**Hand-over note: twin-motor fixed-wing camera drone**

I visited a maker that sells field equipment by catalogue to survey crews, farm colleges and search teams. They want a small, unarmed electric aircraft that sends live pictures from ahead. They expect to sell 2,000 a year. Their users are not model builders and often work alone.

What they need:

- **Launch and landing:** one standing person throws it. It lands on short grass, with no strip, net or catapult, and must be fit to fly again at once. It must hold level flight at 11 m/s.
- **Flying mass:** 2.6 kg, pack included.
- **Payload:** 120 g of camera and video link, with a clear view forward.
- **Endurance:** 25 minutes of cruise with a fifth of the charge left.
- **Power:** 600 W at full throttle, from 14.4 V.
- **Strength:** 44 N of lift on each wing in a hard turn, and 14 N of thrust at each motor.
- **Size:** span up to 1.8 m. Taken apart for a car, no piece longer than 1.6 m. Users have their hands and a coin, no tools.
- **Weather and dirt:** showers, wet grass, and soil thrown up in landings.
- **Safety:** the pack must be cut off by hand from outside, where a bystander can see that it is off.
- **Set-up:** by a USB-C lead, without opening the aircraft.

It must take equipment that they already stock:

- battery pack, 144 x 43 x 43 mm, 580 g, 8.4 Ah, with XT60 connectors
- camera, 19 mm wide and high, with an M2 thread in each side
- video transmitter, 32 mm square, with M2 threads on a 20 mm square, and an aerial with an SMA screw connector
- flight controller board, 23 x 43 mm, with M2 holes

Layout, materials, processes and suppliers are ours to propose.

## Design

Positions are in mm: x forward from the wing's leading edge, y from the centre line, z up from the chin.

**1. A wing slow enough for a throw**

The throw sets the wing. A 1,600 mm span with a constant 290 mm chord gives 0.46 m². At 3.1 kg, and with a lift coefficient of 1.2, the stall is at √(2 × 30.4 / (1.225 × 0.46 × 1.2)) = 9.5 m/s.

A solid foam wing is the simple choice, but it is too heavy. The section is about 7,200 mm², so a 722 mm panel at 0.15 g/cm³ weighs 0.78 kg, and two use more than half the mass target. I mould the wing hollow instead: a top skin about 3.5 mm thick, 4 mm ribs and a 2 mm under skin glued in.

**2. Where two propellers can go**

The motors hang under the wing at y = 300, with the propellers in front. The nose stays free for the camera. Pushers at the trailing edge would sweep y = 179 to 421 and take 159 mm from an aileron that starts at 262.

- **Torque:** a 9.5 x 6 inch propeller at 10,700 rpm needs about 0.23 N m for 13 N of thrust. A 900 rpm/V motor gives 0.0106 N m/A, so just under 0.3 N m at its 28 A peak. No reducer is needed. The motor's rating is 0.2 N m, so full throttle is for the climb only.
- **Mount:** a box of 3 mm birch plywood. Its sides hook over the leading edge and close round the spar, 80 mm behind. Thrust acts 40 mm below the spar, so 14 N makes a couple of 14 × 40 / 80 = 7 N. Four aluminium standoffs carry each motor 60 mm ahead of the box.
- **Yaw:** a difference in thrust, up to 13 N × 0.3 m = 3.9 N m. That saves a rudder, its servo and its linkage.

**3. Landing with 79 mm of blade below the belly**

The shaft is at z = 42 and the blade tip runs at 121 mm radius, so it reaches 79 mm under the chin. Rigid blades would break. Raising the shafts to z = 121 puts them above the wing, on pylons. Legs over 79 mm long would catch in grass.

I use folding blades. The speed controllers brake the motors and the ground lays the lower blades back. A disc spring in each pivot holds a stopped blade out in a glide, so the motors can restart. The price is that the user spreads the blades by hand before each throw, with the plug apart. A lone user can forget this with a propeller beside the head. With the motors on the plywood itself, a folded blade would end 34 mm behind the leading edge, and one folded above level would strike the wing. On the standoffs it ends 25 mm ahead of the wing and 9 mm ahead of the plywood. The yoke stops it straight back, outside the motor, so it turns clear of all three.

The flight controller feels the push of the throw and keeps the motors stopped until 0.3 s after that push ends, since the aircraft is in the hand until then. Disarming sets this hold again. A broken-off swing would also start them beside the head, so the controller must also be made to wait for free fall before it starts them. At 6 m/s the propellers are then 0.3 × 6 = 1.8 m further on, and the aircraft has dropped at most 9.81 × 0.3² / 2 = 0.44 m. Still below the stall, it needs 3.5 × 3.1 / 26 = 0.42 s more at full thrust; 0.72 s without lift is a 2.5 m fall, so the real drop must be worked out, and the hold or the mass cut to suit.

**4. Carrying the lift across the body**

A carbon joiner, 11.9 mm outside and 10 mm inside, crosses the body and reaches 185 mm into each 14 x 12 mm wing spar. Between the side frames it works alone. With 44 N spread evenly from y = 58 to 800, the moment is 44 × 0.375 = 16.5 N m. Over a section modulus of 83 mm³ that is 200 MPa, moderate for roll-wrapped carbon tube; the supplier must still confirm its strength once ground.

A 6 mm dowel stops each wing from pitching, and one M4 wing screw holds it on. The root connector mates as the wing slides home, so no lead can be forgotten.

**5. Balancing a long tail**

The tail surfaces, with a volume coefficient of about 0.6, and the transmitter weigh some 0.3 kg, about 750 mm behind the balance point. The 0.58 kg pack therefore goes 331 mm ahead of it, at x = 254. That puts the balance point at about 27% of the chord. Motors on the plywood itself would leave it at 29%, (0.29 × 60 + 0.03 × 128) / 3.1 = 7 mm further back. Finger pockets on both sides of the keel lie under it for the throw.

A plywood stop at each end holds the pack, and a foam block ahead of the front stop crushes first. A 16 x 14 mm carbon tube stiffens the moulded boom.

**6. Moving three surfaces**

The propeller's pitch speed is 0.152 × 10,700 / 60 = 27 m/s; I take 28 m/s as top speed.

- **Aileron, 20° each way:** about 480 Pa × 0.0336 m² × 0.065 m × 0.2 = 0.21 N m. The linkage is weakest at 20° down, where the levers are 14.5 mm at the servo and 19.5 mm at the horn. There the servo's 0.3 N m peak gives 0.40 N m and its 0.1 N m rating 0.13, so full throw at full speed is for moments only.
- **Elevator, 35° up and 20° down:** about 0.23 N m at the extreme, against at least 0.29 N m peak; the rating gives at most 0.14, so this too must be brief. A 5 mm carbon tube stiffens it, since one horn drives the whole span.
- **Play:** 2 mm wire in 2.05 mm holes gives 0.1 mm over two ends, or 0.3° at the elevator.

**7. Current, water and a visible plug**

The XT60 stands on its leads behind the hump, and two hands pull it apart. From there the current goes to a power board with a 30 A fuse for each drive. The controllers sit in the mounts, behind the firewall and open below; their heat at full throttle is to be measured. Tail leads run through the boom.

The hump has a vent. A formed roof beneath it sheds rain and soil past the boards, and the keel has two drains. The USB-C socket sits behind a 14 mm port in the right side.

**8. Processes for 2,000 a year**

- **Bead foam:** belly, boom deck, wings, tail and control surfaces. Moulds repay themselves at this number. Trailing edges stay 3.5 mm thick so that the beads fill them. The under skins are die-cut from foam sheet.
- **Vacuum-formed ASA:** cowl, chin, belly guard, rain roof and servo covers. The body shells are 0.8 mm, with 3° of draft.
- **Laser-cut 3 mm birch plywood:** chassis, ribs, nut plates and mounts. Tabs locate the plates of chassis and mounts, without tooling.
- **Injection-moulded glass-filled nylon:** the horns, 6,000 a year.
- **Other made pieces:** bent stainless pushrods, a folded aluminium transmitter bracket and the power board.
- **Bought:** carbon tubes, motors, propellers, controllers, servos, hinges, connectors, radios and fasteners.

**9. Assembly and service**

1. Rivet guard and chin to the belly; glue in the nut plates and the camera.
2. Build the plywood chassis with boom tube, boards and pack; glue it into the belly. Push the joiner and dowel through.
3. Build the tail on the boom deck, lay its leads, then glue and rivet the deck on.
4. Screw the standoffs into the motors with thread-locker and build the mounts behind them. Fit mount, spar, cradles, servo and root rib into each open wing. Solder the leads to the root plug, close the under skin, then fit tip cap and aileron.
5. Slide on the wings and tighten their screws. Fit rain roof and cowl.
6. Join the plug to check control directions, loss of signal and the hold on the motors, and part it before fitting the propellers.

For transport or a pack change, six coin-slotted screws release the cowl. Changing an aileron servo means splicing its lead.

**10. Check against the brief**

The model does not have the changes that I require before release: it still has the heavy foam parts, the pack in its forward place, the narrow screw slots, the 14 mm port and the bare fan, and its controller does not wait for free fall.

- **Flying mass, 2.6 kg:** missed. I estimate 3.1 kg with leads. The foam is heavier than usual airframe foam; lighter foam would mean balancing again. Before release the foam parts must be moulded lighter by at least 0.6 kg in all, since the full payload adds 0.07 kg, and room found further back for the pack; whether their thin skins then still fill and hold has to be tested.
- **Throw by one person, level flight at 11 m/s:** to be tested, the throw without thrust until the aircraft is clear of the user, and only once its drop is known; the stall is estimated at 9.5 m/s.
- **Ready to fly after landing:** to be tested, and only once the blades are spread; the buyer has yet to say whether that counts as "at once".
- **Payload, 120 g, clear view:** the view is met, with the propellers 0.3 m behind the lens. The camera and video link fitted weigh about 50 g, so flight with the full 120 g is to be tested.
- **Endurance, 25 minutes:** to be tested. At an estimated 15 A, 0.8 × 8.4 / 15 gives 27 minutes.
- **600 W at 14.4 V:** met by my estimate, and to be tested. Propellers of 9 inches would draw about 40 A, or 576 W, which is 24 W short. At the same pitch the load grows with the fourth power of the diameter, and the motors slow by about 3%, so 9.5 inches should draw 40 × (9.5 / 9)⁴ × 0.97² = 47 A, or some 670 W. The motors can take 2 × 28 A × 14.4 V = 806 W. The pitch stays at 6 inches so that top speed and control loads do not rise.
- **44 N a wing:** to be tested. The joiner's 200 MPa awaits the supplier's limit; the foam and the glue joints are unproven. At 3.1 kg a 3 g turn asks 46 N.
- **14 N of thrust:** to be tested at the mount's glue joints, and for shake in the 60 mm standoffs, whose natural frequency must first be worked out against 178 turns a second.
- **Span, 1.8 m:** met, 1.6 m.
- **Longest piece, 1.6 m:** met, 1.42 m with the aerial unscrewed.
- **Hands and a coin:** not met with every coin. The cowl screws' slots are 1.6 mm wide and a euro cent is 1.67 mm thick, so they must be widened.
- **Showers and soil:** to be tested. The video transmitter's fan is open to rain on the fin and needs a vented hood.
- **Outside cut-off:** met. The XT60 parts in plain sight above the boom.
- **USB-C set-up:** not met with every plug. One of 12.35 x 6.5 mm with square corners touches the 14 mm port, whose middle is 0.15 mm below the socket's, so the port must be widened to 15 mm.
- **Stocked equipment:** each item has its seat, but the pack's leads must be some 0.5 m long. The buyer must be asked their length; shorter ones need an extension lead.
- **Elevator twist at full throw and speed:** my own concern, to be tested.

design.py (build123d, millimetres) builds the pieces and their assembly, and ends with product, the parts list, where each made piece names the folder of its shop programs. Its other words: bodies: what moves as one, the first standing still; joins: how the copies of a body hold; joints: a tree, each at 0 in the pose drawn; stops: copies that meet at the end of a range; loops: pins that close a linkage; cables: drawn only; order: each copy with the way it comes from, and how far; show: about six seconds of the product at work; yearly: how many are made in a year; spec: the ratings, loads, sizes and flows of such a product; drives: what moves each axis; tools: tool points with their payload; balances: it walks, flies, swims or balances. Part 1 of 3:

FILE: design.py
import functools
import math
from bisect import bisect
from itertools import accumulate

from build123d import *


# Datum: x = 0 at the wing's leading edge, nose toward +x; y = 0 on the centre line, right wing toward -y; z = 0 under the chin.
RIGHT, LEFT = -1, 1
SIDES = (RIGHT, LEFT)

# Body. A row is x, half width, z of the crown or keel, and how full the section is (2: an ellipse).
COWL_ROWS = ((-330, 69, 121, 2.8), (-262, 73, 136, 2.7), (-200, 76, 151, 2.6), (-120, 79, 167, 2.5), (-40, 81, 181, 2.5), (30, 82, 192, 2.5), (90, 82, 191, 2.5),
             (170, 81, 181, 2.5), (260, 78, 160, 2.5), (340, 73, 136, 2.5), (400, 65, 113, 2.6), (428, 52, 95, 2.6), (440, 33, 75, 2.6), (445, 10, 53, 2.5))
CHIN_ROWS = ((260, 78, 0, 3), (340, 73, 0, 3), (400, 65, 13, 2.7), (428, 52, 26, 2.5), (440, 33, 34, 2.5), (445, 10, 40, 2.5))
HULL_ROWS = ((-882, 30, 51, 2.3), (-860, 42, 44, 2.3), (-800, 55, 36, 2.3), (-710, 62, 32, 2.3), (-600, 63, 31, 2.3), (-420, 65, 31, 2.3), (-300, 67, 24, 2.5),
             (-200, 72, 16, 2.8), (-120, 75, 11, 3), (-40, 77, 8, 3), (60, 78, 6, 3), (170, 78, 2, 3), (260, 75, 1, 3), (340, 70, 1, 3))
DECK_ROWS = ((-882, 30, 103, 2), (-860, 42, 107, 2), (-800, 55, 111, 2.1), (-710, 62, 113, 2.3), (-600, 63, 116, 2.3), (-420, 65, 120, 2.3), (-300, 67, 123, 2.3), (-240, 67, 124, 2.3))
SHELL, SEAM_GAP = 0.8, 0.3  # wall of the formed covers and the room left for it to vary
FOAM_WALL, BODY_WALL = 4, 5
DRAFT = math.tan(math.radians(3))
COWL_SEAM, BOOM_SEAM, HULL_WIDEST, GUARD_TOP = 44, 64, 63, 75
COWL_REAR, COWL_ARCH, COWL_ARCH_HALF, COWL_SKIRT = -316, -262, 64, 53  # its rear edge at the sides and on top, and where its skirt begins
CHIN_REAR, GUARD_FRONT, TAIL_STEP, TAIL_END = 302, 50, -708, -881
HULL_LUG, GUARD_REAR, DECK_FRONT = 90, -150, -242
NOSE_REAR, NOSE_END, CAMERA_BAY, CAMERA_BED, CRUSH_HALF = CHIN_REAR + 1, 434, 398, 48, 18  # foam fills the chin, laps inside the cowl and stands as a block ahead of the pack
NOSE_ROOM = ((330, 64, 8, 2.8), (362, 61, 12, 2.8), (392, 57, 19, 2.7))
GRIP_AT, GRIP_SIZE, GRIP_TOP = (-98, 48), (60, 28), 22  # a finger pocket on each side of the keel, under the balance point, for the throw
DRAINS = ((-50, 8), (288, 1))  # x and z of the drain holes in the keel
VENT = ((36, 28), (-110, 11))  # x and half width at each end of the opening in the hump
LEAD_HATCH = (-212, 44, 26)  # x, length and width of the opening for the battery leads
LENS_SLOT, LENS_SLOT_BACK = 26, 438
PORT_X, PORT_Z, PORT_D = -2, 41, 14  # service port in the right side: passes a USB-C plug, 12.35 x 6.5, to the socket just behind it
RIVET_D, RIVET_RIBS, RIVET_LENGTH, RIVET_HEAD = 4, 4.8, 16, 12
COWL_SCREWS, COWL_REAR_SCREW, CHIN_RIVET = ((72, 64), (320, 55)), (-303, 80), (317, 30)  # x, z
NUT_PLATE, NUT_PLATE_DEEP, NUT_ROOM_D, NUT_ROOM_DEEP = (26, 14), SHELL + SEAM_GAP, 11, 9  # each cowl screw goes into a tee nut in a plywood plate, let into the foam
GUARD_RIVETS = ((36, 66), (-116, 50))
BOOM_RIVETS = ((-334, 57), (-703, 57), (-724, 57))
TONGUE_Y, TONGUE_THICK, TONGUE_FOOT, TONGUE_TOP = 52, 6, 52, 68  # lugs of the deck that reach into the hull
TONGUES = ((-344, -324, 57), (-734, -693, TONGUE_Y))  # rear, front and outer face, which the rivet's last barb passes
PADS = ((NOSE_REAR + 4, 335), (58, 86), (28, 44), (-122, -110), (-276, -264))  # seats of the side frames
PLUG_AT, PLUG_RISE = (-306, -24, 131), 31  # the battery plug stands on its leads behind the hump
PLUG_SLOT, PLUG_SLOT_SIZE = (-318, -45), (21, 11)  # passes an XT60, 16 x 8, with its leads on
TIE_X, TIE_LEAD_Z, HEAVY_LEAD = -236, 75, 3.5  # the plug's leads are tied to the right side frame

# Wing
WING_ROOT, WING_TIP, CAP_WIDTH = 58, 780, 20
CHORD, WING_BASE = 290, BOOM_SEAM
EDGE = 3.5  # trailing edges are as thin as beads will fill
WING_TOP = ((0, 73), (-2, 79), (-10, 86), (-25, 92), (-55, 98), (-90, 100), (-150, 95), (-223, 83))
WING_CHIN = ((0, 73), (-3.5, 67), (-12, WING_BASE))
AILERON_ROOT, AILERON_X, AILERON_Z, END_GAP = 262, -225, 74, 1.5
SEAM_WIDE, SEAM_DEEP, TAIL_SEAM_X = 1.5, 0.6, -740  # moulded lines: the aileron's hinge line runs on to the root, and one lies behind the tailplane's leading edge
TOP_SKIN, UNDER_SKIN, RIB, SKIN_LAP = 3.5, 2, 4, 4
WING_BAY, WING_RIBS, HINGE_BLOCK = (-16, -215), (165, 445, 580, 678), 10  # two more ribs flank the motor mount
REAR_BAY, REAR_BAY_SPAN = (-223, -264), (WING_ROOT + 2 * SKIN_LAP, AILERON_ROOT - 10)  # inboard of the aileron
CAP_SECTIONS, CAP_ROOM = ((0, 1, 1), (9, 0.98, 0.9), (16, 0.95, 0.66), (CAP_WIDTH, 0.88, 0.3)), ((0, 0.8, 0.74, 82), (12, 0.74, 0.46, 75))  # distance from the tip, share of chord and thickness, and z of the hollow
WEB, CRADLE_LENGTH = 8, 177  # the spar lies in a web of the top skin and on cradles on the under skin
SPAR_X, SPAR_Z, SPAR_D, SPAR_END, JOINER_D, JOINER_LENGTH = -80, 82, 14, 680, 12, 480
DOWEL_X, DOWEL_Z, DOWEL_D, DOWEL_LENGTH, WING_SCREW_X, WING_SCREW_Z = -190, 75, 6, 150, -140, 80
POWER_WAY, SIGNAL_WAY, WAY_Z, WAY_D = -44, -104, 77, 12  # cable ways along the wing
ROOT_SHROUD, ROOT_NOSE, ROOT_FLANGE, ROOT_BACK = (24.4, 10.4), (22, 8), (13, 3.5), 5  # the root connector mates as the wing slides home
ROOT_PLUG_HOLES, ROOT_SOCKET_HOLES = 33, 46
AERIAL_FAIRING = ((-58, 92), (-30, 122), (4, 150), (24, 157), (29, 138), (12, 112), (-10, 80))  # stands on the left tip
FAIRING_WIDTH, FAIRING_LEAD_X = 22, -32

# Tail
TAIL_TIP, TAIL_BASE = 257, 78
TAIL_TOP = ((-713, 85), (-715, 88.5), (-728, 93), (-750, 95), (-800, 94), (-884, 85))
TAIL_CHIN = ((-713, 85), (-717, 81), (-732, TAIL_BASE))
TAIL_BAY, TAIL_RIBS, TAIL_SPAR_X, TAIL_SPAR_D, TAIL_SPAR_LENGTH = (-738, -862), (-160, -52, 52, 210), -794, 6, 440
TAIL_LEAD_WAY, TAIL_WAY_TOP, TAIL_WAY_MOUTH, TAIL_WAY_HOLE = -742, 89, 13, 14  # passes the servo's JST XA 3-pole plug, 10.4 x 6.8
ELEVATOR_X, ELEVATOR_Z = -886, 81.5
ELEVATOR_SECTION = ((-2, 3.5), (-24, 4.5), (-52, 0.5), (-52, -3), (-24, -4), (-2, -3.5))  # from its hinge line
ELEVATOR_TUBE, ELEVATOR_TUBE_D, ELEVATOR_TUBE_LENGTH = (-25, -1.3), 5, 496  # keeps the elevator from twisting
COLLAR, COLLAR_RISE, COLLAR_FRONT, COLLAR_REAR = 3.5, 10, 100, 66  # root fairing of the tailplane: thickness at its edge and middle, half width at each end
FIN_THICK, FIN_ROOT, FIN_BEVEL = 12, 123, 26
FIN_FRONT, FIN_CROWN, FIN_REAR = ((-726, FIN_ROOT), (-826, 293)), ((-841, 305), (-860, 309)), ((-869, FIN_ROOT), (-904, 274))
FIN_FILLET = ((102, -694, -878, 20), (113, -714, -874, 12), (FIN_ROOT, -722, -872, 9.5))  # z, front, rear, half width
FIN_TONGUE, FIN_FOOT = (-745, -845), 99
FIN_TUBE, FIN_TUBE_Y, TAIL_LEAD_X = ((-812, FIN_FOOT), (-872, 274)), 2, -812
FIN_TUBE_D, FIN_TUBE_BORE, FIN_TUBE_LENGTH = 8, 7, 167  # passes a JST GH 3-pole plug, 5 x 4.2, and ends 16 under the transmitter's socket
FIN_SEAMS, FIN_SEAM_SPAN = (130, 136), (-850, -778)
BRACKET = ((-842, 248), (-842, 302), (-862, 310), (-905, 310), (-958, 298), (-958, 284), (-905, 271), (-894, 248))
BRACKET_THICK, BRACKET_BEND, BRACKET_END, BRACKET_LUG = 1.5, 2, -966, 18
VTX_AT, VTX_SIZE, VTX_HOLES, SMA_Y, SMA_Z, SMA_D = (-878, 292), 32, 20, -3, 291, 6.35  # SMA socket: 1/4-36 thread
AERIAL_LEAD, AERIAL_DROOP = ((-10, 0), (-72, -10), (-160, -37)), 9

# Controls
AILERON_UP, ELEVATOR_UP = {RIGHT: 2, LEFT: 8}, 35
AILERON_THROW, ELEVATOR_DOWN = 20, 20
HINGE_GAP, HINGE_D, HINGE_LENGTH = 2, 2.5, 16
AILERON_HINGES, ELEVATOR_HINGES = (295, 520, 745), (-225, -85, 85, 225)
HORN_LENGTH, HORN_HIGH, HORN_THICK, HORN_FLANGE, HORN_HOLES, HORN_TONGUE = 21, 23, 2, 12, ((-3.5, 19.5), (-3.5, 13.5)), (-4, -17, 4)
AILERON_HORN_X, ELEVATOR_HORN_X, AILERON_HORN_Y, ELEVATOR_HORN_Y = -9, -2.5, 553, 154
WING_SERVO, TAIL_SERVO, ARM_RADIUS = (-134, 86), (-757, 86.5), 16  # x and z of the output
SERVO_LENGTH, SERVO_THICK, SERVO_EARS, SERVO_UP, SERVO_DOWN, SERVO_AXIS, SERVO_BOSS, SERVO_REACH = 28.5, 13, 38, 7, 18, 6.5, 3, 14  # 17 g servo
WIRE, WIRE_BEND, WIRE_OFF, WIRE_LEG = 2, 3, 3.5, 9.5  # pushrods: diameter, bend radius, distance from the horn, length of each end
WIRE_HOLE = 2.05  # drilled in horns and servo arms
COVER_LENGTH, COVER_IN, COVER_OUT, COVER_WALL = 62, 48, 13, 0.6
WING_COVER_REAR, TAIL_COVER_REAR, TAIL_SEAT = -166, -790, 94
WING_BLISTER = ((-8, 8.5, 18, 4), (25, 8.5, 18, 4), (42, 8.5, 17, 3.6), (52, 7.5, 11, 3), (57, 4, 3, 2.5))
TAIL_BLISTER = ((-8, 8, 12, 3.5), (20, 8.5, 16, 3.5), (42, 8.5, 20, 3.5), (52, 8, 18, 3), (57, 6, 10, 2.5), (59, 4, 3, 2.5))
LEAD_SLOT = ((-122, 525), (-98, 488), 5)  # the servo lead shows inboard of its cover

# Drives
PLY, PLAY = 3, 0.3
MOTOR_Y, MOUNT_WIDTH, FIREWALL_X, FIREWALL_TOP, FIREWALL_TAB = 300, 44, 9, 74, (47, 60)
MOTOR_Z, FIREWALL_FOOT = 42, 25
MOTOR_REACH, REACH_BORE, REACH_STUD = 60, 10, 6  # standoffs hold the motor so far ahead of the firewall that a folded blade turns clear of plywood and wing
MOUNT_REAR, MOUNT_FRONT, MOUNT_TAB, MOUNT_NOSE_TAB, MOUNT_LEAD_X = -95, 16, (-82, -66), 22, -60
MOUNT_HALF, MOUNT_LEAD_SLOT = MOUNT_WIDTH / 2 + PLY, (14, 26)  # the slot passes the speed controller with its leads on
MOUNT_EAR = ((-22, WING_BASE), (-22, 83), (-35, 87), (-35, 68), (-53, 68), (-53, 90), (-70, 95), (MOUNT_REAR, 95))  # rises into the wing and closes round the spar
MOUNT_RIBS = (MOTOR_Y - MOUNT_HALF - RIB / 2, MOTOR_Y + MOUNT_HALF + RIB / 2)
MOTOR_D, MOTOR_HIGH, MOTOR_BASE, MOTOR_STUD, MOTOR_SHAFT, MOTOR_HOLES = 37, 42, 32, 20, 5, 19  # outrunner 2820: four M3 on a 19 circle, M5 shaft
PROP_HUB, PROP_PITCH = 10, 152  # 9.5 x 6 inch, 13 N each at 10700 rpm; the blades fold back for the belly landing
PROP_PIVOT, PROP_ROOT, PROP_PIN, PROP_FOLD = 27.5, 8, 3, 90  # yoke 55 between its pins, for 8 mm blade roots; it stops a folded blade straight back
PIVOT_SPRING, PIVOT_SPRING_SET = (8, 3.2, 0.3, 0.55), 0.4  # a disc spring in each pivot keeps the blade spread against the air: outside, bore, sheet, free height, and its height as the lock nut sets it
PROP_BLADE = ((35, 7, 4), (47, 17, 2.8), (62, 23, 2), (77, 21, 1.7), (93, 17, 1.4), (108, 12, 1.1), (121, 5, 0.8))  # radius, chord, thickness
ESC_X, ESC_SIZE = -26, (38, 22, 8)

# Plywood chassis and what it carries
FRAME_Y, FLOOR_Z, FRAME_FOOT, SHELF_Z = WING_ROOT - PLY, 30, 27, 101
FRAME_HALF = FRAME_Y - PLY
BATTERY_X, BATTERY_LENGTH, CELL, STRAP_PITCH, STRAP_WIDTH, STRAP_THICK = 254, 144, 21.6, 72, 20, 1.2  # here the pack puts the balance point at 27% of the chord, 10% ahead of the neutral point
STOPS = (BATTERY_X - BATTERY_LENGTH / 2 - PLAY - PLY, BATTERY_X + BATTERY_LENGTH / 2 + PLAY)  # rear faces of the stops that take the pack in the throw and in a landing
STOP_HIGH, STOP_SIDE, STOP_HALF, STOP_NOTCH = 43, 27, 26, (12, 16)
FRAME_FRONT = BATTERY_X + BATTERY_LENGTH / 2 + 10
FRAME = ((FRAME_FRONT, FRAME_FOOT), (FRAME_FRONT, 60), (150, 64), (58, 104), (-150, 104), (-232, 78), (-280, 78), (-280, 44), (-120, FRAME_FOOT))
FRAME_WINDOWS = (((FRAME_FRONT - 20, 39), (FRAME_FRONT - 20, 52), (STOPS[0] + 13, 55), (STOPS[0] + 13, 39)), ((STOPS[0] - 10, 37), (STOPS[0] - 10, 55), (146, 56), (94, 78), (94, 37)),
                 ((76, 40), (76, 86), (56, 94), (-8, 94), (-8, 58), (14, 54), (14, 40)), ((-18, 39), (-18, 63), (-148, 63), (-148, 39)), ((-95, 73), (-95, 95), (-126, 95), (-126, 73)),
                 ((-170, 42), (-170, 66), (-215, 66), (-225, 68), (-260, 68), (-260, 51)))
ROOT_RIB_WINDOWS = (((-96, 71), (-96, 92), (-124, 91), (-124, 71)), ((-156, 71), (-156, 87), (-178, 84), (-178, 71)))
FORMERS, FORMER_HIGH, TAB = (85, -160, -270), 28, 14
BOOM_Z, BOOM_D, BOOM_TUBE, CRADLES = 57, 16, (-152, -785), (-480, -770)
FLOOR, FLOOR_TABS = (STOPS[0] - 2, STOPS[1] + PLY), (BATTERY_X - 55, BATTERY_X + 55)
TRAY, TRAY_TABS, SHELF, SHELF_TABS, SHELF_LEAD_Y = (-120, 35), (-100, 22), (14, 52), (33,), 24  # the shelf leaves the boards' screws and plugs free from above
ROOF, ROOF_HALF, ROOF_WALL, ROOF_SCREW_Y = (-122, 68), 60, 0.5, 43  # lies under the vent and sheds rain and soil onto the wing roots
ROOF_DOME = ((-134, 30, 9, 2.4), (-40, 33, 13, 2.4), (34, 34, 15, 2.6), (52, 30, 13, 2.6), (60, 18, 7, 2.5), (63, 6, 3, 2.5))
ROOF_HOOK = ((-14, -1), (-9, 8), (7, 8), (7, 3.5), (-0.2, ROOF_WALL), (-0.2, -1))  # on each side frame, from the roof's rear edge
WING_NUT, WING_SCREW_LENGTH = (4, 5.3, 15, 6, 1.1, 2.8), 10  # tee nut: thread, barrel, flange, height, sheet, prongs
COWL_NUT, THUMB_LENGTH = (3, 4, 10, 3.6, 0.8, 2.5), 6  # the same, for cowl and roof
CAMERA_X, CAMERA_Z, CAMERA_SIZE, CHEEK_SPAN, CHEEK_FOOT = 415, 58, 19, (402, 422), 36  # micro camera: 19 wide, M2 side screws, M12 lens
CONTROLLER_AT, CONTROLLER_SIZE, CONTROLLER_HOLES = (PORT_X, 24), (22.9, 43.2), (17.8, 31.8)
USB_MOUTH, USB_SIZE, USB_HOLES = -72, (11, 49), (-46, -36)  # y of the extension's socket, 3 under the skin, and of its screws
BOARD_AT, BOARD_SIZE, BOARD_HOLES, BOARD_THICK, STANDOFF = (-76, 0), (76, 72), (68, 64), 1.6, 5
BOARD_SOCKETS = {"J1": (-31, 0), "J2": (21, -29), "J3": (21, 29), "J4": (-23, -30), "J5": (-23, 30), "J6": (-32, 19), "J7": (33, 0), "J8": (5, -30), "J9": (5, 30), "J10": (-33, -22)}


# ---------------------------------------------------------------- lofted skins

@functools.cache
def smooth(rows, count=40):
    """Rows at even steps, on curves that pass through the given ones and never overshoot them."""
    steps = [math.hypot(b[0] - a[0], max(abs(b[1] - a[1]), abs(b[2] - a[2]))) for a, b in zip(rows, rows[1:])]
    rates = [[(v - u) / h for u, v in zip(a, b)] for a, b, h in zip(rows, rows[1:], steps)]
    slopes = [rates[0], *([2 * p * q / (p + q) if p * q > 0 else 0 for p, q in zip(a, b)] for a, b in zip(rates, rates[1:])), rates[-1]]
    out = []
    for i in range(count):
        s, k = i * sum(steps) / (count - 1), 0
        while k < len(steps) - 1 and s > steps[k]:
            s, k = s - steps[k], k + 1
        t, h = s / steps[k], steps[k]
        out.append(tuple((1 + 2 * t) * (1 - t) ** 2 * a + t * (1 - t) ** 2 * h * p + t * t * (3 - 2 * t) * b + t * t * (t - 1) * h * q
                         for a, b, p, q in zip(rows[k], rows[k + 1], slopes[k], slopes[k + 1])))
    return tuple(out)


def row_at(rows, x):
    k = min(max(bisect([r[0] for r in rows], x), 1), len(rows) - 1)
    t = (x - rows[k - 1][0]) / (rows[k][0] - rows[k - 1][0])
    return tuple(a + (b - a) * t for a, b in zip(rows[k - 1], rows[k]))


def inset(rows, wall, base):
    """The rows of the surface that lies one wall further in."""
    plan, crown = [], []
    for k, (x, half, z, n) in enumerate(rows):
        a, b = rows[max(k - 1, 0)], rows[min(k + 1, len(rows) - 1)]
        up = math.copysign(1, z - base)
        side, top = math.atan2(b[1] - a[1], b[0] - a[0]), math.atan2(up * (b[2] - a[2]), b[0] - a[0])
        plan.append((x + wall * math.sin(side), half - wall * math.cos(side), n))
        crown.append((x + wall * math.sin(top), z - up * wall * math.cos(top)))
    return [(x, half, row_at(crown, x)[1], n) for x, half, n in plan]


def section(x, half, z, n, base, skirt):
    """Half a superellipse from the level base to z, leaning in by the draft, with straight sides on to the level skirt."""
    high, fine = z - base, []
    lean = min(DRAFT * abs(high), half / 3)
    for k in range(401):
        rise, out = math.sin(k * math.pi / 400) ** (2 / n) if 0 < k < 400 else 0, math.cos(k * math.pi / 400)
        fine.append(Vector(x, (half - lean * rise) * math.copysign(abs(out) ** (2 / n), out), base + high * rise))
    run = [0, *accumulate((b - a).length for a, b in zip(fine, fine[1:]))]
    spots = [(bisect(run, s := run[-1] * k / 14) - 1, s) for k in range(1, 14)]
    points = [fine[0], *(fine[i] + (fine[i + 1] - fine[i]) * ((s - run[i]) / (run[i + 1] - run[i])) for i, s in spots), fine[-1]]
    ways = [Vector(0, -lean, way * high).normalized() * (run[-1] / 14) for way in (1, -1)]
    hem = half + DRAFT * abs(skirt - base)
    corners = [fine[-1], fine[0]] if skirt == base else [fine[-1], (x, -hem, skirt), (x, hem, skirt), fine[0]]
    return Wire([Edge.make_spline(points, ways, parameters=list(range(15)), scale=False), *(Edge.make_line(a, b) for a, b in zip(corners, corners[1:]))])


@functools.cache
def skin(rows, base, wall=0, skirt=None, count=40):
    """The solid inside a skin, or inside its wall."""
    fine = smooth(rows, count)
    return Solid.make_loft([section(*r, base, base if skirt is None else skirt) for r in (inset(fine, wall, base) if wall else fine)])


def flank(rows, base, x, z, side):
    """The plane that touches a skin at x and z on that side; its normal points outward."""
    def spot(x, z):
        _, half, end, n = row_at(smooth(rows), x)
        rise = (z - base) / (end - base)
        return Vector(x, side * (half - DRAFT * rise * abs(end - base)) * (1 - max(rise, 0) ** n) ** (1 / n), z)
    along, up = spot(x + 1, z) - spot(x - 1, z), spot(x, z + 0.5) - spot(x, z - 0.5)
    return Plane(spot(x, z), x_dir=along, z_dir=up.cross(along) * side)


def block(x0, x1, y0, y1, z0, z1):
    return Solid.make_box(abs(x1 - x0), abs(y1 - y0), abs(z1 - z0), Plane((min(x0, x1), min(y0, y1), min(z0, z1))))


def square(x, y, length, width):
    return [(x + i * length / 2, y + j * width / 2) for i, j in ((-1, -1), (1, -1), (1, 1), (-1, 1))]


def rod(start, way, d, length):
    return Solid.make_cylinder(d / 2, length, Plane(start, z_dir=way))


def across(sketch, y0, y1):
    """A side view (x, z) drawn out from y0 to y1."""
    return Solid.extrude(Plane.XZ.offset(-y0) * sketch.face(), (0, y1 - y0, 0))


def upright(sketch, z0, z1):
    """A plan view (x, y) drawn out from z0 to z1."""
    return Solid.extrude(Plane.XY.offset(z0) * sketch.face(), (0, 0, z1 - z0))


def outline(*points, radius=0):
    with BuildSketch() as sketch:
        with BuildLine():
            Polyline(*points, close=True)
        make_face()
        if radius:
            fillet(sketch.vertices(), radius)
    return sketch.sketch


def aerofoil(top, chin, *rear):
    """A flat-bottomed section: the nose and the upper curve, the curve under the nose, and the corners behind them."""
    with BuildSketch() as sketch:
        with BuildLine():
            nose = TangentArc(*top[:2], tangent=(0, 1))
            Spline(*top[1:], tangents=(nose % 1, (Vector(top[-1]) - Vector(top[-2]) + Vector(0, -2)).normalized()), tangent_scalars=(1, 1))
            Spline(*chin, tangents=((0, -1), (-1, 0)), tangent_scalars=(1, 1))
            Polyline(top[-1], *rear, chin[-1])
        make_face()
    return sketch.sketch


@functools.cache
def wing_section():
    return aerofoil(WING_TOP, WING_CHIN, (-CHORD, WING_BASE + EDGE), (-CHORD, WING_BASE))


@functools.cache
def tail_section():
    return aerofoil(TAIL_TOP, TAIL_CHIN, (TAIL_TOP[-1][0], TAIL_BASE))


def height(sketch, x):
    """The z of a section's upper side at x."""
    return max(p.Y for edge in sketch.edges() for p in edge.find_intersection_points(Axis((x, 0, 0), (0, 1, 0))))


def groove(x, z, d, y0, y1):
    """A channel along y with a round top about x, z, open downward."""
    return rod((x, y0, z), (0, y1 - y0, 0), d, abs(y1 - y0)).fuse(block(x - d / 2, x + d / 2, y0, y1, z - 30, z))


# ---------------------------------------------------------------- body

def rivet_seats(rows, base, *spots, proud=0):
    return [flank(rows, base, x, z, side).offset(proud) for x, z in spots for side in SIDES]


COWL_SEATS = rivet_seats(COWL_ROWS, COWL_SEAM, *COWL_SCREWS)
COWL_REAR_SEATS = rivet_seats(COWL_ROWS, COWL_SEAM, COWL_REAR_SCREW)
CHIN_SEATS = rivet_seats(CHIN_ROWS, COWL_SEAM, CHIN_RIVET)
GUARD_SEATS = rivet_seats(HULL_ROWS, HULL_WIDEST, *GUARD_RIVETS, proud=SHELL + SEAM_GAP)
BOOM_SEATS = rivet_seats(HULL_ROWS, HULL_WIDEST, *BOOM_RIVETS)
PORT_SEAT = Plane((PORT_X, -80, PORT_Z), z_dir=(0, -1, 0))
DRAIN_SEATS = [Plane((x, 0, z - 1), z_dir=(0, 0, -1)) for x, z in DRAINS]
RIVET_DEEP, PORT_DEEP = RIVET_LENGTH + 12, 22


def bores(seats, d=RIVET_D, depth=RIVET_DEEP):
    return [rod(seat.origin + seat.z_dir * 2, -seat.z_dir, d, depth + 2) for seat in seats]


def nut_plate_place(seat):
    return seat.offset(-NUT_PLATE_DEEP - PLY).location


def nut_plate_rebates(seats):
    """The recesses that key the nut plates; they run out upward."""
    length, high = (size + 0.1 for size in NUT_PLATE)
    return [block(-length / 2, length / 2, -up * high / 2, up * (high / 2 + 8), 0, 8).moved(nut_plate_place(seat)) for seat in seats for up in [math.copysign(1, seat.y_dir.Z)]]


@functools.cache
def grip_pockets():
    return [outline(*square(GRIP_AT[0], side * GRIP_AT[1], *GRIP_SIZE), radius=8) for side in SIDES]


@functools.cache
def cowl_side_trim():
    """Side view of what is routed out of the cowl for the wing and the belly guard."""
    over = lambda x: (x, round(height(wing_section(), x) + 1, 1))
    heel, rear, foot = WING_BASE + EDGE + 1, COWL_REAR - 12, COWL_SEAM - 12
    with BuildSketch() as trim:
        with BuildLine():
            Polyline((rear, foot), (rear, heel), (-CHORD, heel), over(-222))
            for xs in ((-222, -170, -120), (-120, -80, -40), (-40, -24, -10)):
                ThreePointArc(*map(over, xs))
            ThreePointArc(over(-10), (-3, 81.5), (1, GUARD_TOP + 1))
            Polyline((1, GUARD_TOP + 1), (COWL_SKIRT, GUARD_TOP + 1), (COWL_SKIRT, foot), (rear, foot))
        make_face()
        fillet(trim.vertices().filter_by(lambda v: v.X == COWL_SKIRT and v.Y > GUARD_TOP), 6)
    return trim.sketch


@functools.cache
def cowl_top_trims():
    """Plan views of the vent, the opening for the battery leads, the lens slot and the arch over the boom."""
    (front, wide), (rear, narrow) = VENT
    x, length, width = LEAD_HATCH
    with BuildSketch() as arch:
        with BuildLine():
            ThreePointArc((COWL_REAR, -COWL_ARCH_HALF), (COWL_ARCH, 0), (COWL_REAR, COWL_ARCH_HALF))
            Polyline((COWL_REAR, COWL_ARCH_HALF), (COWL_REAR - 12, COWL_ARCH_HALF), (COWL_REAR - 12, -COWL_ARCH_HALF), (COWL_REAR, -COWL_ARCH_HALF))
        make_face()
    return (outline((front, -wide), (front, wide), (rear, narrow), (rear, -narrow), radius=6), outline(*square(x, 0, length, width), radius=8),
            outline(*square(LENS_SLOT_BACK + 12, 0, 24, LENS_SLOT), radius=6), arch.sketch)


def make_cowl():
    with BuildPart() as cowl:
        add(skin(COWL_ROWS, COWL_SEAM))
        add(skin(COWL_ROWS, COWL_SEAM, SHELL, COWL_SEAM - 1), mode=Mode.SUBTRACT)
        split(bisect_by=Plane.YZ.offset(COWL_REAR))
        add(across(cowl_side_trim(), -100, 100), mode=Mode.SUBTRACT)
        add([upright(trim, 0, 220) for trim in cowl_top_trims()] + bores(COWL_SEATS + COWL_REAR_SEATS), mode=Mode.SUBTRACT)
    return cowl.part


def make_chin():
    with BuildPart() as chin:
        add(skin(CHIN_ROWS, COWL_SEAM, count=24))
        add(skin(CHIN_ROWS, COWL_SEAM, SHELL, COWL_SEAM + 1, 24), mode=Mode.SUBTRACT)
        split(bisect_by=Plane.YZ.offset(CHIN_REAR))
        split(bisect_by=Plane.XY.offset(COWL_SEAM - SEAM_GAP), keep=Keep.BOTTOM)
        add(bores(CHIN_SEATS), mode=Mode.SUBTRACT)
    return chin.part


@functools.cache
def guard_trim():
    return outline((GUARD_REAR - 12, WING_BASE - 0.5), (1, WING_BASE - 0.5), (1, GUARD_TOP + 12), (GUARD_REAR - 12, GUARD_TOP + 12), radius=6)


def make_belly_guard():
    with BuildPart() as guard:
        add(skin(HULL_ROWS, HULL_WIDEST, -SHELL - 0.1, GUARD_TOP + 5))
        add(block(GUARD_REAR, GUARD_FRONT, -100, 100, -10, GUARD_TOP), mode=Mode.INTERSECT)
        add(skin(HULL_ROWS, HULL_WIDEST, -0.1, GUARD_TOP + 6), mode=Mode.SUBTRACT)
        add([across(guard_trim(), -100, 100), *bores(GUARD_SEATS + DRAIN_SEATS[:1]), *bores([PORT_SEAT], PORT_D, PORT_DEEP)], mode=Mode.SUBTRACT)
        add([upright(pocket, 0, GRIP_TOP + 6) for pocket in grip_pockets()], mode=Mode.SUBTRACT)
    return guard.part


@functools.cache
def above_hull():
    """All that lies above the hull's rim: level under the wing and the deck, raised for the rivets and to seat the tailplane."""
    lead = TAIL_CHIN[0][1]
    with BuildSketch() as side:
        with BuildLine():
            Spline(*TAIL_CHIN, tangents=((0, -1), (-1, 0)), tangent_scalars=(1, 1))
            Polyline(TAIL_CHIN[0], (TAIL_STEP, lead), (TAIL_STEP, BOOM_SEAM), (2, BOOM_SEAM), (2, GUARD_TOP), (HULL_LUG, GUARD_TOP), (HULL_LUG + 12, BOOM_SEAM),
                     (CAMERA_BAY, BOOM_SEAM), (CAMERA_BAY, CAMERA_BED), (480, CAMERA_BED), (480, 140), (-950, 140), (-950, TAIL_BASE), TAIL_CHIN[-1])
        make_face()
    return across(side.sketch, -150, 150)


@functools.cache
def nose():
    """The foam that fills the chin, and its lip inside the cowl."""
    below = skin(CHIN_ROWS, COWL_SEAM, SHELL + 0.1, COWL_SEAM + 1, 24) & block(NOSE_REAR, NOSE_END, -100, 100, -10, COWL_SEAM)
    lip = skin(COWL_ROWS, COWL_SEAM, SHELL + 2 * SEAM_GAP, COWL_SEAM - 1) & block(NOSE_REAR, NOSE_END, -100, 100, COWL_SEAM, GUARD_TOP)
    return below.fuse(lip)


@functools.cache
def hull_room():
    (x, y), (length, width) = GRIP_AT, GRIP_SIZE
    with BuildPart() as room:
        add(skin(HULL_ROWS, HULL_WIDEST, BODY_WALL, 92))
        add(block(TAIL_END + BODY_WALL, FRAME_FRONT + 1, -100, 100, -10, 100), mode=Mode.INTERSECT)
        add(skin(NOSE_ROOM, COWL_SEAM, 0, 92, 8) & block(FRAME_FRONT + 1, NOSE_ROOM[-1][0] - 1, -100, 100, -10, 100))
        add(block(STOPS[1] + PLY, NOSE_END, -CRUSH_HALF, CRUSH_HALF, -10, 100), mode=Mode.SUBTRACT)
        add([block(*pad, side * FRAME_Y, side * 90, 0, 100) for pad in PADS for side in SIDES], mode=Mode.SUBTRACT)
        add([block(rear, front, side * face, side * 90, 0, 100) for rear, front, face in TONGUES for side in SIDES], mode=Mode.SUBTRACT)
        add([block(x - length / 2 - BODY_WALL, x + length / 2 + BODY_WALL, side * (y - width / 2 - BODY_WALL), side * 90, 0, FRAME_FOOT) for side in SIDES], mode=Mode.SUBTRACT)
        add([block(x - 6, x + 6, -BOOM_D, BOOM_D, 0, BOOM_Z).cut(rod((x - 7, 0, BOOM_Z), (1, 0, 0), BOOM_D + 0.1, 14)) for x in CRADLES], mode=Mode.SUBTRACT)
    return room.part


@functools.cache
def hull_moulding():
    with BuildPart() as hull:
        add(skin(HULL_ROWS, HULL_WIDEST, 0, 90))
        add(block(TAIL_END, NOSE_REAR, -100, 100, -10, 100), mode=Mode.INTERSECT)
        add(nose())
        add(above_hull(), mode=Mode.SUBTRACT)
        add(hull_room(), mode=Mode.SUBTRACT)
        add([upright(pocket, 0, GRIP_TOP) for pocket in grip_pockets()] + nut_plate_rebates(COWL_SEATS), mode=Mode.SUBTRACT)
        add([block(*CHEEK_SPAN, side * CAMERA_SIZE / 2, side * (CAMERA_SIZE / 2 + PLY), CHEEK_FOOT, 100) for side in SIDES], mode=Mode.SUBTRACT)
    return hull.part


HULL_SEATS = CHIN_SEATS + GUARD_SEATS + BOOM_SEATS + DRAIN_SEATS


def make_belly():
    with BuildPart() as hull:
        add(hull_moulding())
        add(bores(HULL_SEATS) + bores(COWL_SEATS, NUT_ROOM_D, NUT_ROOM_DEEP) + bores([PORT_SEAT], PORT_D, PORT_DEEP), mode=Mode.SUBTRACT)
    return hull.part


@functools.cache
def below_deck():
    """All that lies under the deck's rim: the tailplane, the hull and the wing's trailing edge."""
    lead, clear = TAIL_TOP[0][1], 82
    with BuildSketch() as side:
        add(tail_section())
        Polygon((-950, TAIL_TOP[-1][1]), (-950, 20), (-200, 20), (-200, clear), (-CHORD - 2, clear), (-CHORD - 2, BOOM_SEAM), (TAIL_STEP, BOOM_SEAM), (TAIL_STEP, lead), TAIL_TOP[0], TAIL_TOP[-1], align=None)
    return across(side.sketch, -150, 150)


def collar():
    """The fairing that laps over the tailplane on each side."""
    def cut(y, rise):
        top = [(TAIL_TOP[0][0] + COLLAR, TAIL_TOP[0][1] - 1), (TAIL_TOP[1][0] + 1, TAIL_TOP[1][1] + 4), *((x, z + rise) for x, z in TAIL_TOP[2:])]
        top = [(x, y, z) for x, z in top]
        foot = (top[-1][0], y, TAIL_BASE)
        return Wire([Edge.make_spline(top, [Vector(0, 0, 1), Vector(-1, 0, -0.12)], scale=False), Edge.make_line(top[-1], foot), Edge.make_line(foot, top[0])])
    wide, nose = COLLAR_FRONT + 2, TAIL_STEP
    plan = outline((nose, -COLLAR_FRONT), (nose, COLLAR_FRONT), (TAIL_END - 1, COLLAR_REAR), (TAIL_END - 1, -COLLAR_REAR))
    return Solid.make_loft([cut(-wide, COLLAR), cut(0, COLLAR_RISE), cut(wide, COLLAR)]) & upright(plan, 60, 130)


PLUG_PLACE = Pos(PLUG_AT) * Rot(0, -PLUG_RISE, 0)


@functools.cache
def deck_moulding():
    with BuildPart() as fin_fillet:
        for z, front, rear, half in FIN_FILLET:
            with BuildSketch(Plane.XY.offset(z)):
                with Locations(((front + rear) / 2, 0)):
                    SlotOverall(front - rear, 2 * half)
        loft()
    with BuildPart() as room:
        add(skin(DECK_ROWS, BOOM_SEAM, BODY_WALL, BOOM_SEAM - 2))
        split(bisect_by=Plane.YZ.offset(TAIL_END + BODY_WALL))
        add(block(TAIL_END, FIN_FILLET[0][1] + 2, -FIN_FILLET[0][3] - 1, FIN_FILLET[0][3] + 1, FIN_FOOT - 1, 140), mode=Mode.SUBTRACT)  # solid under the fin
        add([block(COWL_REAR_SCREW[0] - 15, COWL_REAR_SCREW[0] + 15, side * TONGUE_Y, side * 90, 0, 140) for side in SIDES], mode=Mode.SUBTRACT)
        add([block(max(rear, TAIL_STEP), front, side * (face - TONGUE_THICK), side * 90, 0, 140) for rear, front, face in TONGUES for side in SIDES], mode=Mode.SUBTRACT)
    with BuildPart() as deck:
        add(skin(DECK_ROWS, BOOM_SEAM, 0, BOOM_SEAM - 1))
        add(collar())
        add(room.part, mode=Mode.SUBTRACT)
        add(fin_fillet.part)
        add(block(TAIL_END, DECK_FRONT, -120, 120, 0, 140), mode=Mode.INTERSECT)
        add(below_deck(), mode=Mode.SUBTRACT)
        add([block(rear, front, side * face, side * (face - TONGUE_THICK), TONGUE_FOOT, TONGUE_TOP) for rear, front, face in TONGUES for side in SIDES])
        add([block(*FIN_TONGUE, -FIN_THICK / 2, FIN_THICK / 2, FIN_FOOT - 2, 140), upright(outline(*square(*PLUG_SLOT, *PLUG_SLOT_SIZE), radius=3), 85, 135), *nut_plate_rebates(COWL_REAR_SEATS)], mode=Mode.SUBTRACT)
    return deck.part


def make_boom_deck():
    with BuildPart() as deck:
        add(deck_moulding())
        add(bores(BOOM_SEATS) + bores(COWL_REAR_SEATS, NUT_ROOM_D, NUT_ROOM_DEEP), mode=Mode.SUBTRACT)
    return deck.part


def make_rivet():
    barbs = [point for z in (-1.2 - 3 * k for k in range(4)) for point in ((RIVET_D / 2, z), (RIVET_RIBS / 2, z), (RIVET_D / 2, z - 1.5))]
    with BuildPart() as rivet:
        with BuildSketch(Plane.XZ):
            with BuildLine():
                Polyline((RIVET_HEAD / 2, 0.5), (RIVET_HEAD / 2, 0), (RIVET_D / 2, 0), *barbs, (RIVET_D / 2, 2 - RIVET_LENGTH), (1, -RIVET_LENGTH), (0, -RIVET_LENGTH), (0, 1.2), (1.5, 1.2), (1.5, 1.9))
                ThreePointArc((1.5, 1.9), (4, 1.4), (RIVET_HEAD / 2, 0.5))
            make_face()
        revolve()
    return rivet.part


# ---------------------------------------------------------------- wing and tail

def bay(sketch, front, rear, base):
    """Side view of the hollow under the top skin of a wing or tailplane."""
    roof = [(x, height(sketch, x) - TOP_SKIN - 0.2) for x in (front + (rear - front) * k / 8 for k in range(9))]
    with BuildSketch() as hollow:
        with BuildLine():
            Spline(*roof)
            Polyline(roof[-1], (rear, base - 1), (front, base - 1), roof[0])
        make_face()
    return hollow.sketch


def seam(sketch, x, y0, y1):
    """A moulded line along y in a section's upper side."""
    return block(x - SEAM_WIDE / 2, x + SEAM_WIDE / 2, y0, y1, height(sketch, x) - SEAM_DEEP, 120)


def servo_place(at, y, side):
    """The servo lies on its side, output outboard; the outer face of its arm is at y."""
    return Location(Plane((at[0], side * (y - SERVO_REACH), at[1]), x_dir=(1, 0, 0), z_dir=(0, side, 0)))


def servo_pocket(at, y, side, floor):
    x, ears, case = at[0], y - SERVO_REACH, at[0] + SERVO_AXIS - SERVO_LENGTH / 2
    spans = ((case, SERVO_LENGTH, ears - SERVO_DOWN, ears + SERVO_UP + SERVO_BOSS), (case, SERVO_EARS + 0.4, ears - 0.5, ears + 3), (x, 30, ears + SERVO_UP + 1, y + 6))
    return [block(mid - length / 2, mid + length / 2, side * y0, side * y1, floor, 130) for mid, length, y0, y1 in spans]


def cover_place(rear, y, side):
    if rear == TAIL_COVER_REAR:
        return Pos(rear, side * y, TAIL_SEAT)
    low, high = (height(wing_section(), x) for x in (rear, rear + COVER_LENGTH))
    return Pos(rear, side * y, low - COVER_WALL) * Rot(0, -math.degrees(math.atan2(high - low, COVER_LENGTH)), 0)


def hinge_bores(x, z, ys, way):
    return [Plane((x + way * HINGE_GAP, y, z), z_dir=(-way, 0, 0)) for y in ys]


WING_HINGE_SEATS = {side: hinge_bores(AILERON_X, AILERON_Z, [side * y for y in AILERON_HINGES], 1) for side in SIDES}
AILERON_HINGE_SEATS = {side: hinge_bores(0, 0, [side * y for y in AILERON_HINGES], -1) for side in SIDES}
TAIL_HINGE_SEATS = hinge_bores(ELEVATOR_X, ELEVATOR_Z, ELEVATOR_HINGES, 1)
ELEVATOR_HINGE_SEATS = hinge_bores(0, 0, ELEVATOR_HINGES, -1)
WING_SKIN = (WING_BAY[0] + SKIN_LAP, WING_BAY[1] - SKIN_LAP, WING_ROOT, WING_TIP - SKIN_LAP)
WING_SKIN_HEEL = (REAR_BAY[1] - SKIN_LAP, REAR_BAY_SPAN[1] + SKIN_LAP)
TAIL_SKIN = (TAIL_BAY[0] + SKIN_LAP, TAIL_BAY[1] - SKIN_LAP, SKIN_LAP - TAIL_TIP, TAIL_TIP - SKIN_LAP)
WEB_SPANS = ((0, MOUNT_RIBS[0]), (MOTOR_Y - MOUNT_WIDTH / 2 + PLAY, MOTOR_Y + MOUNT_WIDTH / 2 - PLAY), (MOUNT_RIBS[1], WING_RIBS[-1]))  # the mount's sides pass between them
SPAR_CRADLES = (MOTOR_Y - MOUNT_HALF - PLAY - CRADLE_LENGTH, MOTOR_Y + MOUNT_HALF + PLAY, MOTOR_Y + MOUNT_HALF + PLAY + CRADLE_LENGTH)  # y of their inner ends
WING_SERVO_BLOCK = (WING_COVER_REAR - 2, WING_COVER_REAR + COVER_LENGTH + 2, COVER_IN + 2 - AILERON_HORN_Y, -COVER_OUT - 2 - AILERON_HORN_Y, WING_SERVO[1] - SERVO_THICK / 2 - FOAM_WALL)


@functools.cache
def wing_moulding(side):
    tip_wall, floor = WING_TIP - 2 * SKIN_LAP, WING_SERVO[1] - SERVO_THICK / 2
    (x0, y0), (x1, y1), slot = LEAD_SLOT
    with BuildPart() as room:
        add(across(bay(wing_section(), *WING_BAY, WING_BASE), 1 - WING_ROOT, -tip_wall))
        add(across(bay(wing_section(), *REAR_BAY, WING_BASE), -REAR_BAY_SPAN[0], -REAR_BAY_SPAN[1]))
        add([block(0, -CHORD, -y - RIB / 2, -y + RIB / 2, 0, 120) for y in WING_RIBS + MOUNT_RIBS] + [block(*WING_SERVO_BLOCK, 120)], mode=Mode.SUBTRACT)
        add([block(SPAR_X - WEB / 2, SPAR_X + WEB / 2, -inner, -outer, SPAR_Z, 120) for inner, outer in WEB_SPANS], mode=Mode.SUBTRACT)
        add([block(WING_BAY[1] + HINGE_BLOCK, -CHORD, -y - HINGE_BLOCK / 2, -y + HINGE_BLOCK / 2, 0, 120) for y in AILERON_HINGES], mode=Mode.SUBTRACT)
    with BuildPart() as wing:
        add(across(wing_section(), -WING_ROOT, -WING_TIP))
        add(block(AILERON_X + HINGE_GAP, -CHORD - 1, END_GAP - AILERON_ROOT, -WING_TIP - 1, 0, 120), mode=Mode.SUBTRACT)
        add(seam(wing_section(), AILERON_X + HINGE_GAP / 2, 0, -AILERON_ROOT), mode=Mode.SUBTRACT)
        add(room.part, mode=Mode.SUBTRACT)
        add([block(WING_SKIN[0], rear, 0, -outer, 0, WING_BASE + UNDER_SKIN) for rear, outer in (WING_SKIN[1::2], WING_SKIN_HEEL)], mode=Mode.SUBTRACT)
        add([groove(SPAR_X, SPAR_Z, SPAR_D + 0.1, -WING_ROOT, -SPAR_END - 1), groove(POWER_WAY, WAY_Z, WAY_D, -WING_ROOT, -tip_wall + 1),
             groove(SIGNAL_WAY, WAY_Z, WAY_D, -WING_ROOT, -y1)], mode=Mode.SUBTRACT)
        add(servo_pocket(WING_SERVO, AILERON_HORN_Y, RIGHT, floor), mode=Mode.SUBTRACT)
        add(block(-0.3, COVER_LENGTH + 0.3, -COVER_OUT - 0.3, COVER_IN + 0.3, 0, 10).moved(cover_place(WING_COVER_REAR, AILERON_HORN_Y, RIGHT)), mode=Mode.SUBTRACT)
        with BuildSketch(Plane.XY.offset(floor - FOAM_WALL - 1)):
            SlotCenterPoint(((x0 + x1) / 2, -(y0 + y1) / 2), (x1, -y1), slot)
            with Locations(((x0 + WING_SERVO[0] + SERVO_AXIS) / 2 - 0.5, -y0)):
                Rectangle(x0 - WING_SERVO[0] - SERVO_AXIS + 1, slot + 1)
        extrude(amount=40, mode=Mode.SUBTRACT)
        if side == LEFT:  # the receiver's lead goes up into the aerial fairing
            add(rod((FAIRING_LEAD_X, FAIRING_WIDTH / 2 + 2 - WING_TIP, 80), (0, 0, 1), 6, 30), mode=Mode.SUBTRACT)
            mirror(about=Plane.XZ, mode=Mode.REPLACE)
    return wing.part


def make_right_wing():
    with BuildPart() as wing:
        add(wing_moulding(RIGHT))
        add(bores(WING_HINGE_SEATS[RIGHT], HINGE_D, HINGE_LENGTH), mode=Mode.SUBTRACT)
    return wing.part


def make_left_wing():
    with BuildPart() as wing:
        add(wing_moulding(LEFT))
        add(bores(WING_HINGE_SEATS[LEFT], HINGE_D, HINGE_LENGTH), mode=Mode.SUBTRACT)
    return wing.part


def make_wing_skin():
    (front, rear, root, tip), (heel, step) = WING_SKIN, WING_SKIN_HEEL
    inner, outer = MOTOR_Y - MOUNT_HALF - PLAY, MOTOR_Y + MOUNT_HALF + PLAY  # the notch goes round the motor mount
    with BuildPart() as sheet:
        with BuildSketch():
            Polygon((front - PLAY, root), (front - PLAY, inner), (MOUNT_REAR - PLAY, inner), (MOUNT_REAR - PLAY, outer), (front - PLAY, outer),
                    (front - PLAY, tip - PLAY), (rear + PLAY, tip - PLAY), (rear + PLAY, step - PLAY), (heel + PLAY, step - PLAY), (heel + PLAY, root), align=None)
        extrude(amount=UNDER_SKIN)
    return sheet.part


def make_spar_cradle():
    high = SPAR_Z - WING_BASE - UNDER_SKIN
    with BuildPart() as cradle:
        with BuildSketch():
            with Locations((0, -high)):
                Rectangle(WEB, high, align=(Align.CENTER, Align.MIN))
            Circle(SPAR_D / 2 + 0.05, mode=Mode.SUBTRACT)
        extrude(amount=CRADLE_LENGTH)
    return cradle.part


def tip_section(out, long, thick, x, z):
    """The wing's section, drawn in toward x and z, at that distance from the right tip."""
    squeeze = Matrix([[long, 0, 0, x * (1 - long)], [0, thick, 0, z * (1 - thick)], [0, 0, 1, 0], [0, 0, 0, 1]])
    return Plane.XZ.offset(WING_TIP + out) * wing_section().face().outer_wire().transform_geometry(squeeze)


def tip_cap_room():
    return Solid.make_loft([tip_section(out, long, thick, -CHORD * 0.2, z) for out, long, thick, z in CAP_ROOM])


def make_right_tip_cap():
    with BuildPart() as cap:
        add(Solid.make_loft([tip_section(*cut, -CHORD * 0.7, WING_BASE + 3) for cut in CAP_SECTIONS]))
        add(tip_cap_room(), mode=Mode.SUBTRACT)
    return cap.part


def make_left_tip_cap():
    with BuildPart() as cap:
        add(make_right_tip_cap())
        mirror(about=Plane.XZ, mode=Mode.REPLACE)
    return cap.part


def make_aerial_fairing():
    with BuildSketch() as side:
        with BuildLine():
            Spline(*AERIAL_FAIRING)
            Line(AERIAL_FAIRING[0], AERIAL_FAIRING[-1])
        make_face()
    with BuildSketch() as hollow:
        with BuildLine():
            rim = Edge.make_spline([Vector(p) for p in AERIAL_FAIRING])
            inner = [rim @ t + (rim % t).rotate(Axis.Z, -90) * FOAM_WALL for t in (k / 40 for k in range(41))]
            Spline(*inner)
            Line(inner[0], inner[-1])
        make_face()
    with BuildPart() as fairing:
        add(across(side.sketch, WING_TIP - FAIRING_WIDTH, WING_TIP))
        add([across(hollow.sketch, WING_TIP - FAIRING_WIDTH - 1, WING_TIP - FOAM_WALL), across(wing_section(), 0, WING_TIP + 1)], mode=Mode.SUBTRACT)
    return fairing.part


AILERON_SECTION = ((-HINGE_GAP, 2.5), (-HINGE_GAP - 2, 8), (-CHORD - AILERON_X, WING_BASE + EDGE - AILERON_Z), (-CHORD - AILERON_X, WING_BASE - AILERON_Z), (-HINGE_GAP - 2.5, WING_BASE - AILERON_Z), (-HINGE_GAP, -2.5))


def horn_place(front, rear, x, y):
    """The horn stands on the facet from front to rear; y is its middle."""
    slope = (front[1] - rear[1]) / (front[0] - rear[0])
    return Pos(x, y, front[1] + (x - front[0]) * slope) * Rot(0, -math.degrees(math.atan(slope)), 0)


def aileron_horn(side):
    return horn_place(*AILERON_SECTION[1:3], AILERON_HORN_X, side * (AILERON_HORN_Y - HORN_THICK / 2))


ELEVATOR_HORN = horn_place(*ELEVATOR_SECTION[:2], ELEVATOR_HORN_X, ELEVATOR_HORN_Y - HORN_THICK / 2)


def horn_slot(place):
    front, rear, _ = HORN_TONGUE
    at = place.position
    return block(at.X + front + 1.5, at.X + rear - 0.5, at.Y - HORN_THICK / 2, at.Y + HORN_THICK / 2, -20, 20)


@functools.cache
def aileron_moulding(side):
    with BuildPart() as aileron:
        add(across(outline(*AILERON_SECTION), side * AILERON_ROOT, side * (WING_TIP - END_GAP)))
        add(horn_slot(aileron_horn(side)), mode=Mode.SUBTRACT)
    return aileron.part

def make_right_aileron():
    with BuildPart() as aileron:
        add(aileron_moulding(RIGHT))
        add(bores(AILERON_HINGE_SEATS[RIGHT], HINGE_D, HINGE_LENGTH), mode=Mode.SUBTRACT)
    return aileron.part


def make_left_aileron():
    with BuildPart() as aileron:
        add(make_right_aileron())
        mirror(about=Plane.XZ, mode=Mode.REPLACE)
    return aileron.part


TAIL_SPAR_Z = TAIL_BASE + UNDER_SKIN + TAIL_SPAR_D / 2


@functools.cache
def tailplane_moulding():
    tip_wall, y = TAIL_TIP - 2 * SKIN_LAP, ELEVATOR_HORN_Y
    seat = (TAIL_COVER_REAR, TAIL_COVER_REAR + COVER_LENGTH, y - COVER_IN, y + COVER_OUT)
    with BuildPart() as room:
        add(across(bay(tail_section(), *TAIL_BAY, TAIL_BASE), -tip_wall, tip_wall))
        add([block(-700, -900, rib - RIB / 2, rib + RIB / 2, 0, 120) for rib in TAIL_RIBS] + [block(seat[0] + 1, -700, seat[2] - 1, seat[3] + 1, 0, 120)], mode=Mode.SUBTRACT)
    with BuildPart() as tail:
        add(across(tail_section(), -TAIL_TIP, TAIL_TIP))
        add(seam(tail_section(), TAIL_SEAM_X, -TAIL_TIP - 1, TAIL_TIP + 1), mode=Mode.SUBTRACT)
        add(block(*seat, TAIL_BASE + 8, TAIL_SEAT))
        add([block(seat[0] - 0.3, seat[1], seat[2] - 0.3, seat[3] + 0.3, TAIL_SEAT, 120), block(*TAIL_SKIN, 0, TAIL_BASE + UNDER_SKIN)], mode=Mode.SUBTRACT)
        add(room.part, mode=Mode.SUBTRACT)
        add(servo_pocket(TAIL_SERVO, y, LEFT, TAIL_BASE), mode=Mode.SUBTRACT)
        add([groove(TAIL_SPAR_X, TAIL_SPAR_Z, TAIL_SPAR_D + 0.1, -tip_wall + 1, tip_wall - 1), block(TAIL_SERVO[0] + SERVO_AXIS, TAIL_BAY[0], 0, y - SERVO_REACH - SERVO_DOWN + TAIL_WAY_MOUTH, 0, TAIL_WAY_TOP),
             rod((TAIL_LEAD_X, FIN_TUBE_Y, 70), (0, 0, 1), 9, 40)], mode=Mode.SUBTRACT)
    return tail.part


def make_tailplane():
    with BuildPart() as tail:
        add(tailplane_moulding())
        add(bores(TAIL_HINGE_SEATS, HINGE_D, HINGE_LENGTH), mode=Mode.SUBTRACT)
    return tail.part


def make_tail_skin():
    front, rear, right, left = TAIL_SKIN
    with BuildPart() as sheet:
        with BuildSketch():
            with Locations(((front + rear) / 2, 0)):
                Rectangle(front - rear - 2 * PLAY, left - right - 2 * PLAY)
            add(holes((TAIL_LEAD_X, 0, WAY_D), (TAIL_LEAD_WAY - 10, 24, TAIL_WAY_HOLE)), mode=Mode.SUBTRACT)
        extrude(amount=UNDER_SKIN)
    return sheet.part


def elevator_groove():
    return groove(*ELEVATOR_TUBE, ELEVATOR_TUBE_D + 0.1, -ELEVATOR_TUBE_LENGTH / 2 - 1, ELEVATOR_TUBE_LENGTH / 2 + 1)


@functools.cache
def elevator_moulding():
    with BuildPart() as elevator:
        add(across(outline(*ELEVATOR_SECTION), -TAIL_TIP, TAIL_TIP))
        add([horn_slot(ELEVATOR_HORN), elevator_groove()], mode=Mode.SUBTRACT)
    return elevator.part


def make_elevator():
    with BuildPart() as elevator:
        add(elevator_moulding())
        add(bores(ELEVATOR_HINGE_SEATS, HINGE_D, HINGE_LENGTH), mode=Mode.SUBTRACT)
    return elevator.part


FIN_TUBE_FOOT, FIN_TUBE_HEAD = (Vector(x, FIN_TUBE_Y, z) for x, z in FIN_TUBE)
FIN_TUBE_WAY = (FIN_TUBE_HEAD - FIN_TUBE_FOOT).normalized()


@functools.cache
def fin_groove():
    """Open to the left, for the tube that carries the video lead"""
    with BuildPart() as room:
        with BuildSketch(Plane(FIN_TUBE_FOOT - FIN_TUBE_WAY * 5, x_dir=(0, 1, 0), z_dir=FIN_TUBE_WAY)):
            with Locations((FIN_THICK / 4, 0)):
                SlotCenterToCenter(FIN_THICK / 2, FIN_TUBE_D + 0.1)
        extrude(amount=(FIN_TUBE_HEAD - FIN_TUBE_FOOT).length + 10)
    return room.part


def make_fin():
    half, notch = FIN_THICK / 2, (FIN_CROWN[1][0], FIN_REAR[1][1])
    root, tip = (Vector(x, 0, z) for x, z in FIN_FRONT)
    edge = Plane(tip, x_dir=(0, 1, 0), z_dir=root - tip)
    with BuildPart() as fin:
        with BuildSketch(Plane.XZ):
            with BuildLine():
                ThreePointArc(FIN_FRONT[1], *FIN_CROWN)
                Polyline(FIN_CROWN[1], notch, *FIN_REAR[::-1], (FIN_TONGUE[1], FIN_ROOT), (FIN_TONGUE[1], FIN_FOOT), (FIN_TONGUE[0], FIN_FOOT), (FIN_TONGUE[0], FIN_ROOT), *FIN_FRONT)
            make_face()
        extrude(amount=half, both=True)
        with BuildSketch(edge):  # the leading edge is bevelled on both sides, up to the crown
            aft = -math.copysign(1, edge.y_dir.X)
            for side in SIDES:
                add(outline((side * EDGE / 2, 0), (side * EDGE / 2, -aft), (side * (half + 1), -aft), (side * (half + 1), aft * FIN_BEVEL), (side * half, aft * FIN_BEVEL)))
        extrude(amount=230, mode=Mode.SUBTRACT)
        add([fin_groove(), *(block(*FIN_SEAM_SPAN, -half - 1, SEAM_DEEP - half, z - SEAM_WIDE / 2, z + SEAM_WIDE / 2) for z in FIN_SEAMS)], mode=Mode.SUBTRACT)
    return fin.part


def tube(d, bore, length):
    with BuildPart() as stock:
        with BuildSketch():
            Circle(d / 2)
            Circle(bore / 2, mode=Mode.SUBTRACT)
        extrude(amount=length)
        chamfer(stock.edges().filter_by(GeomType.CIRCLE), 0.3 if d - bore > 1.5 else 0.1)
    return stock.part


def make_spar():
    return tube(SPAR_D, JOINER_D, SPAR_END - FRAME_Y)


def make_joiner():
    return tube(JOINER_D - 0.1, JOINER_D - 2, JOINER_LENGTH)


def make_wing_dowel():
    return tube(DOWEL_D, DOWEL_D - 2, DOWEL_LENGTH)


def make_boom_tube():
    return tube(BOOM_D, BOOM_D - 2, BOOM_TUBE[0] - BOOM_TUBE[1])


def make_tail_spar():
    return tube(TAIL_SPAR_D, TAIL_SPAR_D - 2, TAIL_SPAR_LENGTH)


def make_elevator_tube():
    return tube(ELEVATOR_TUBE_D, ELEVATOR_TUBE_D - 1, ELEVATOR_TUBE_LENGTH)
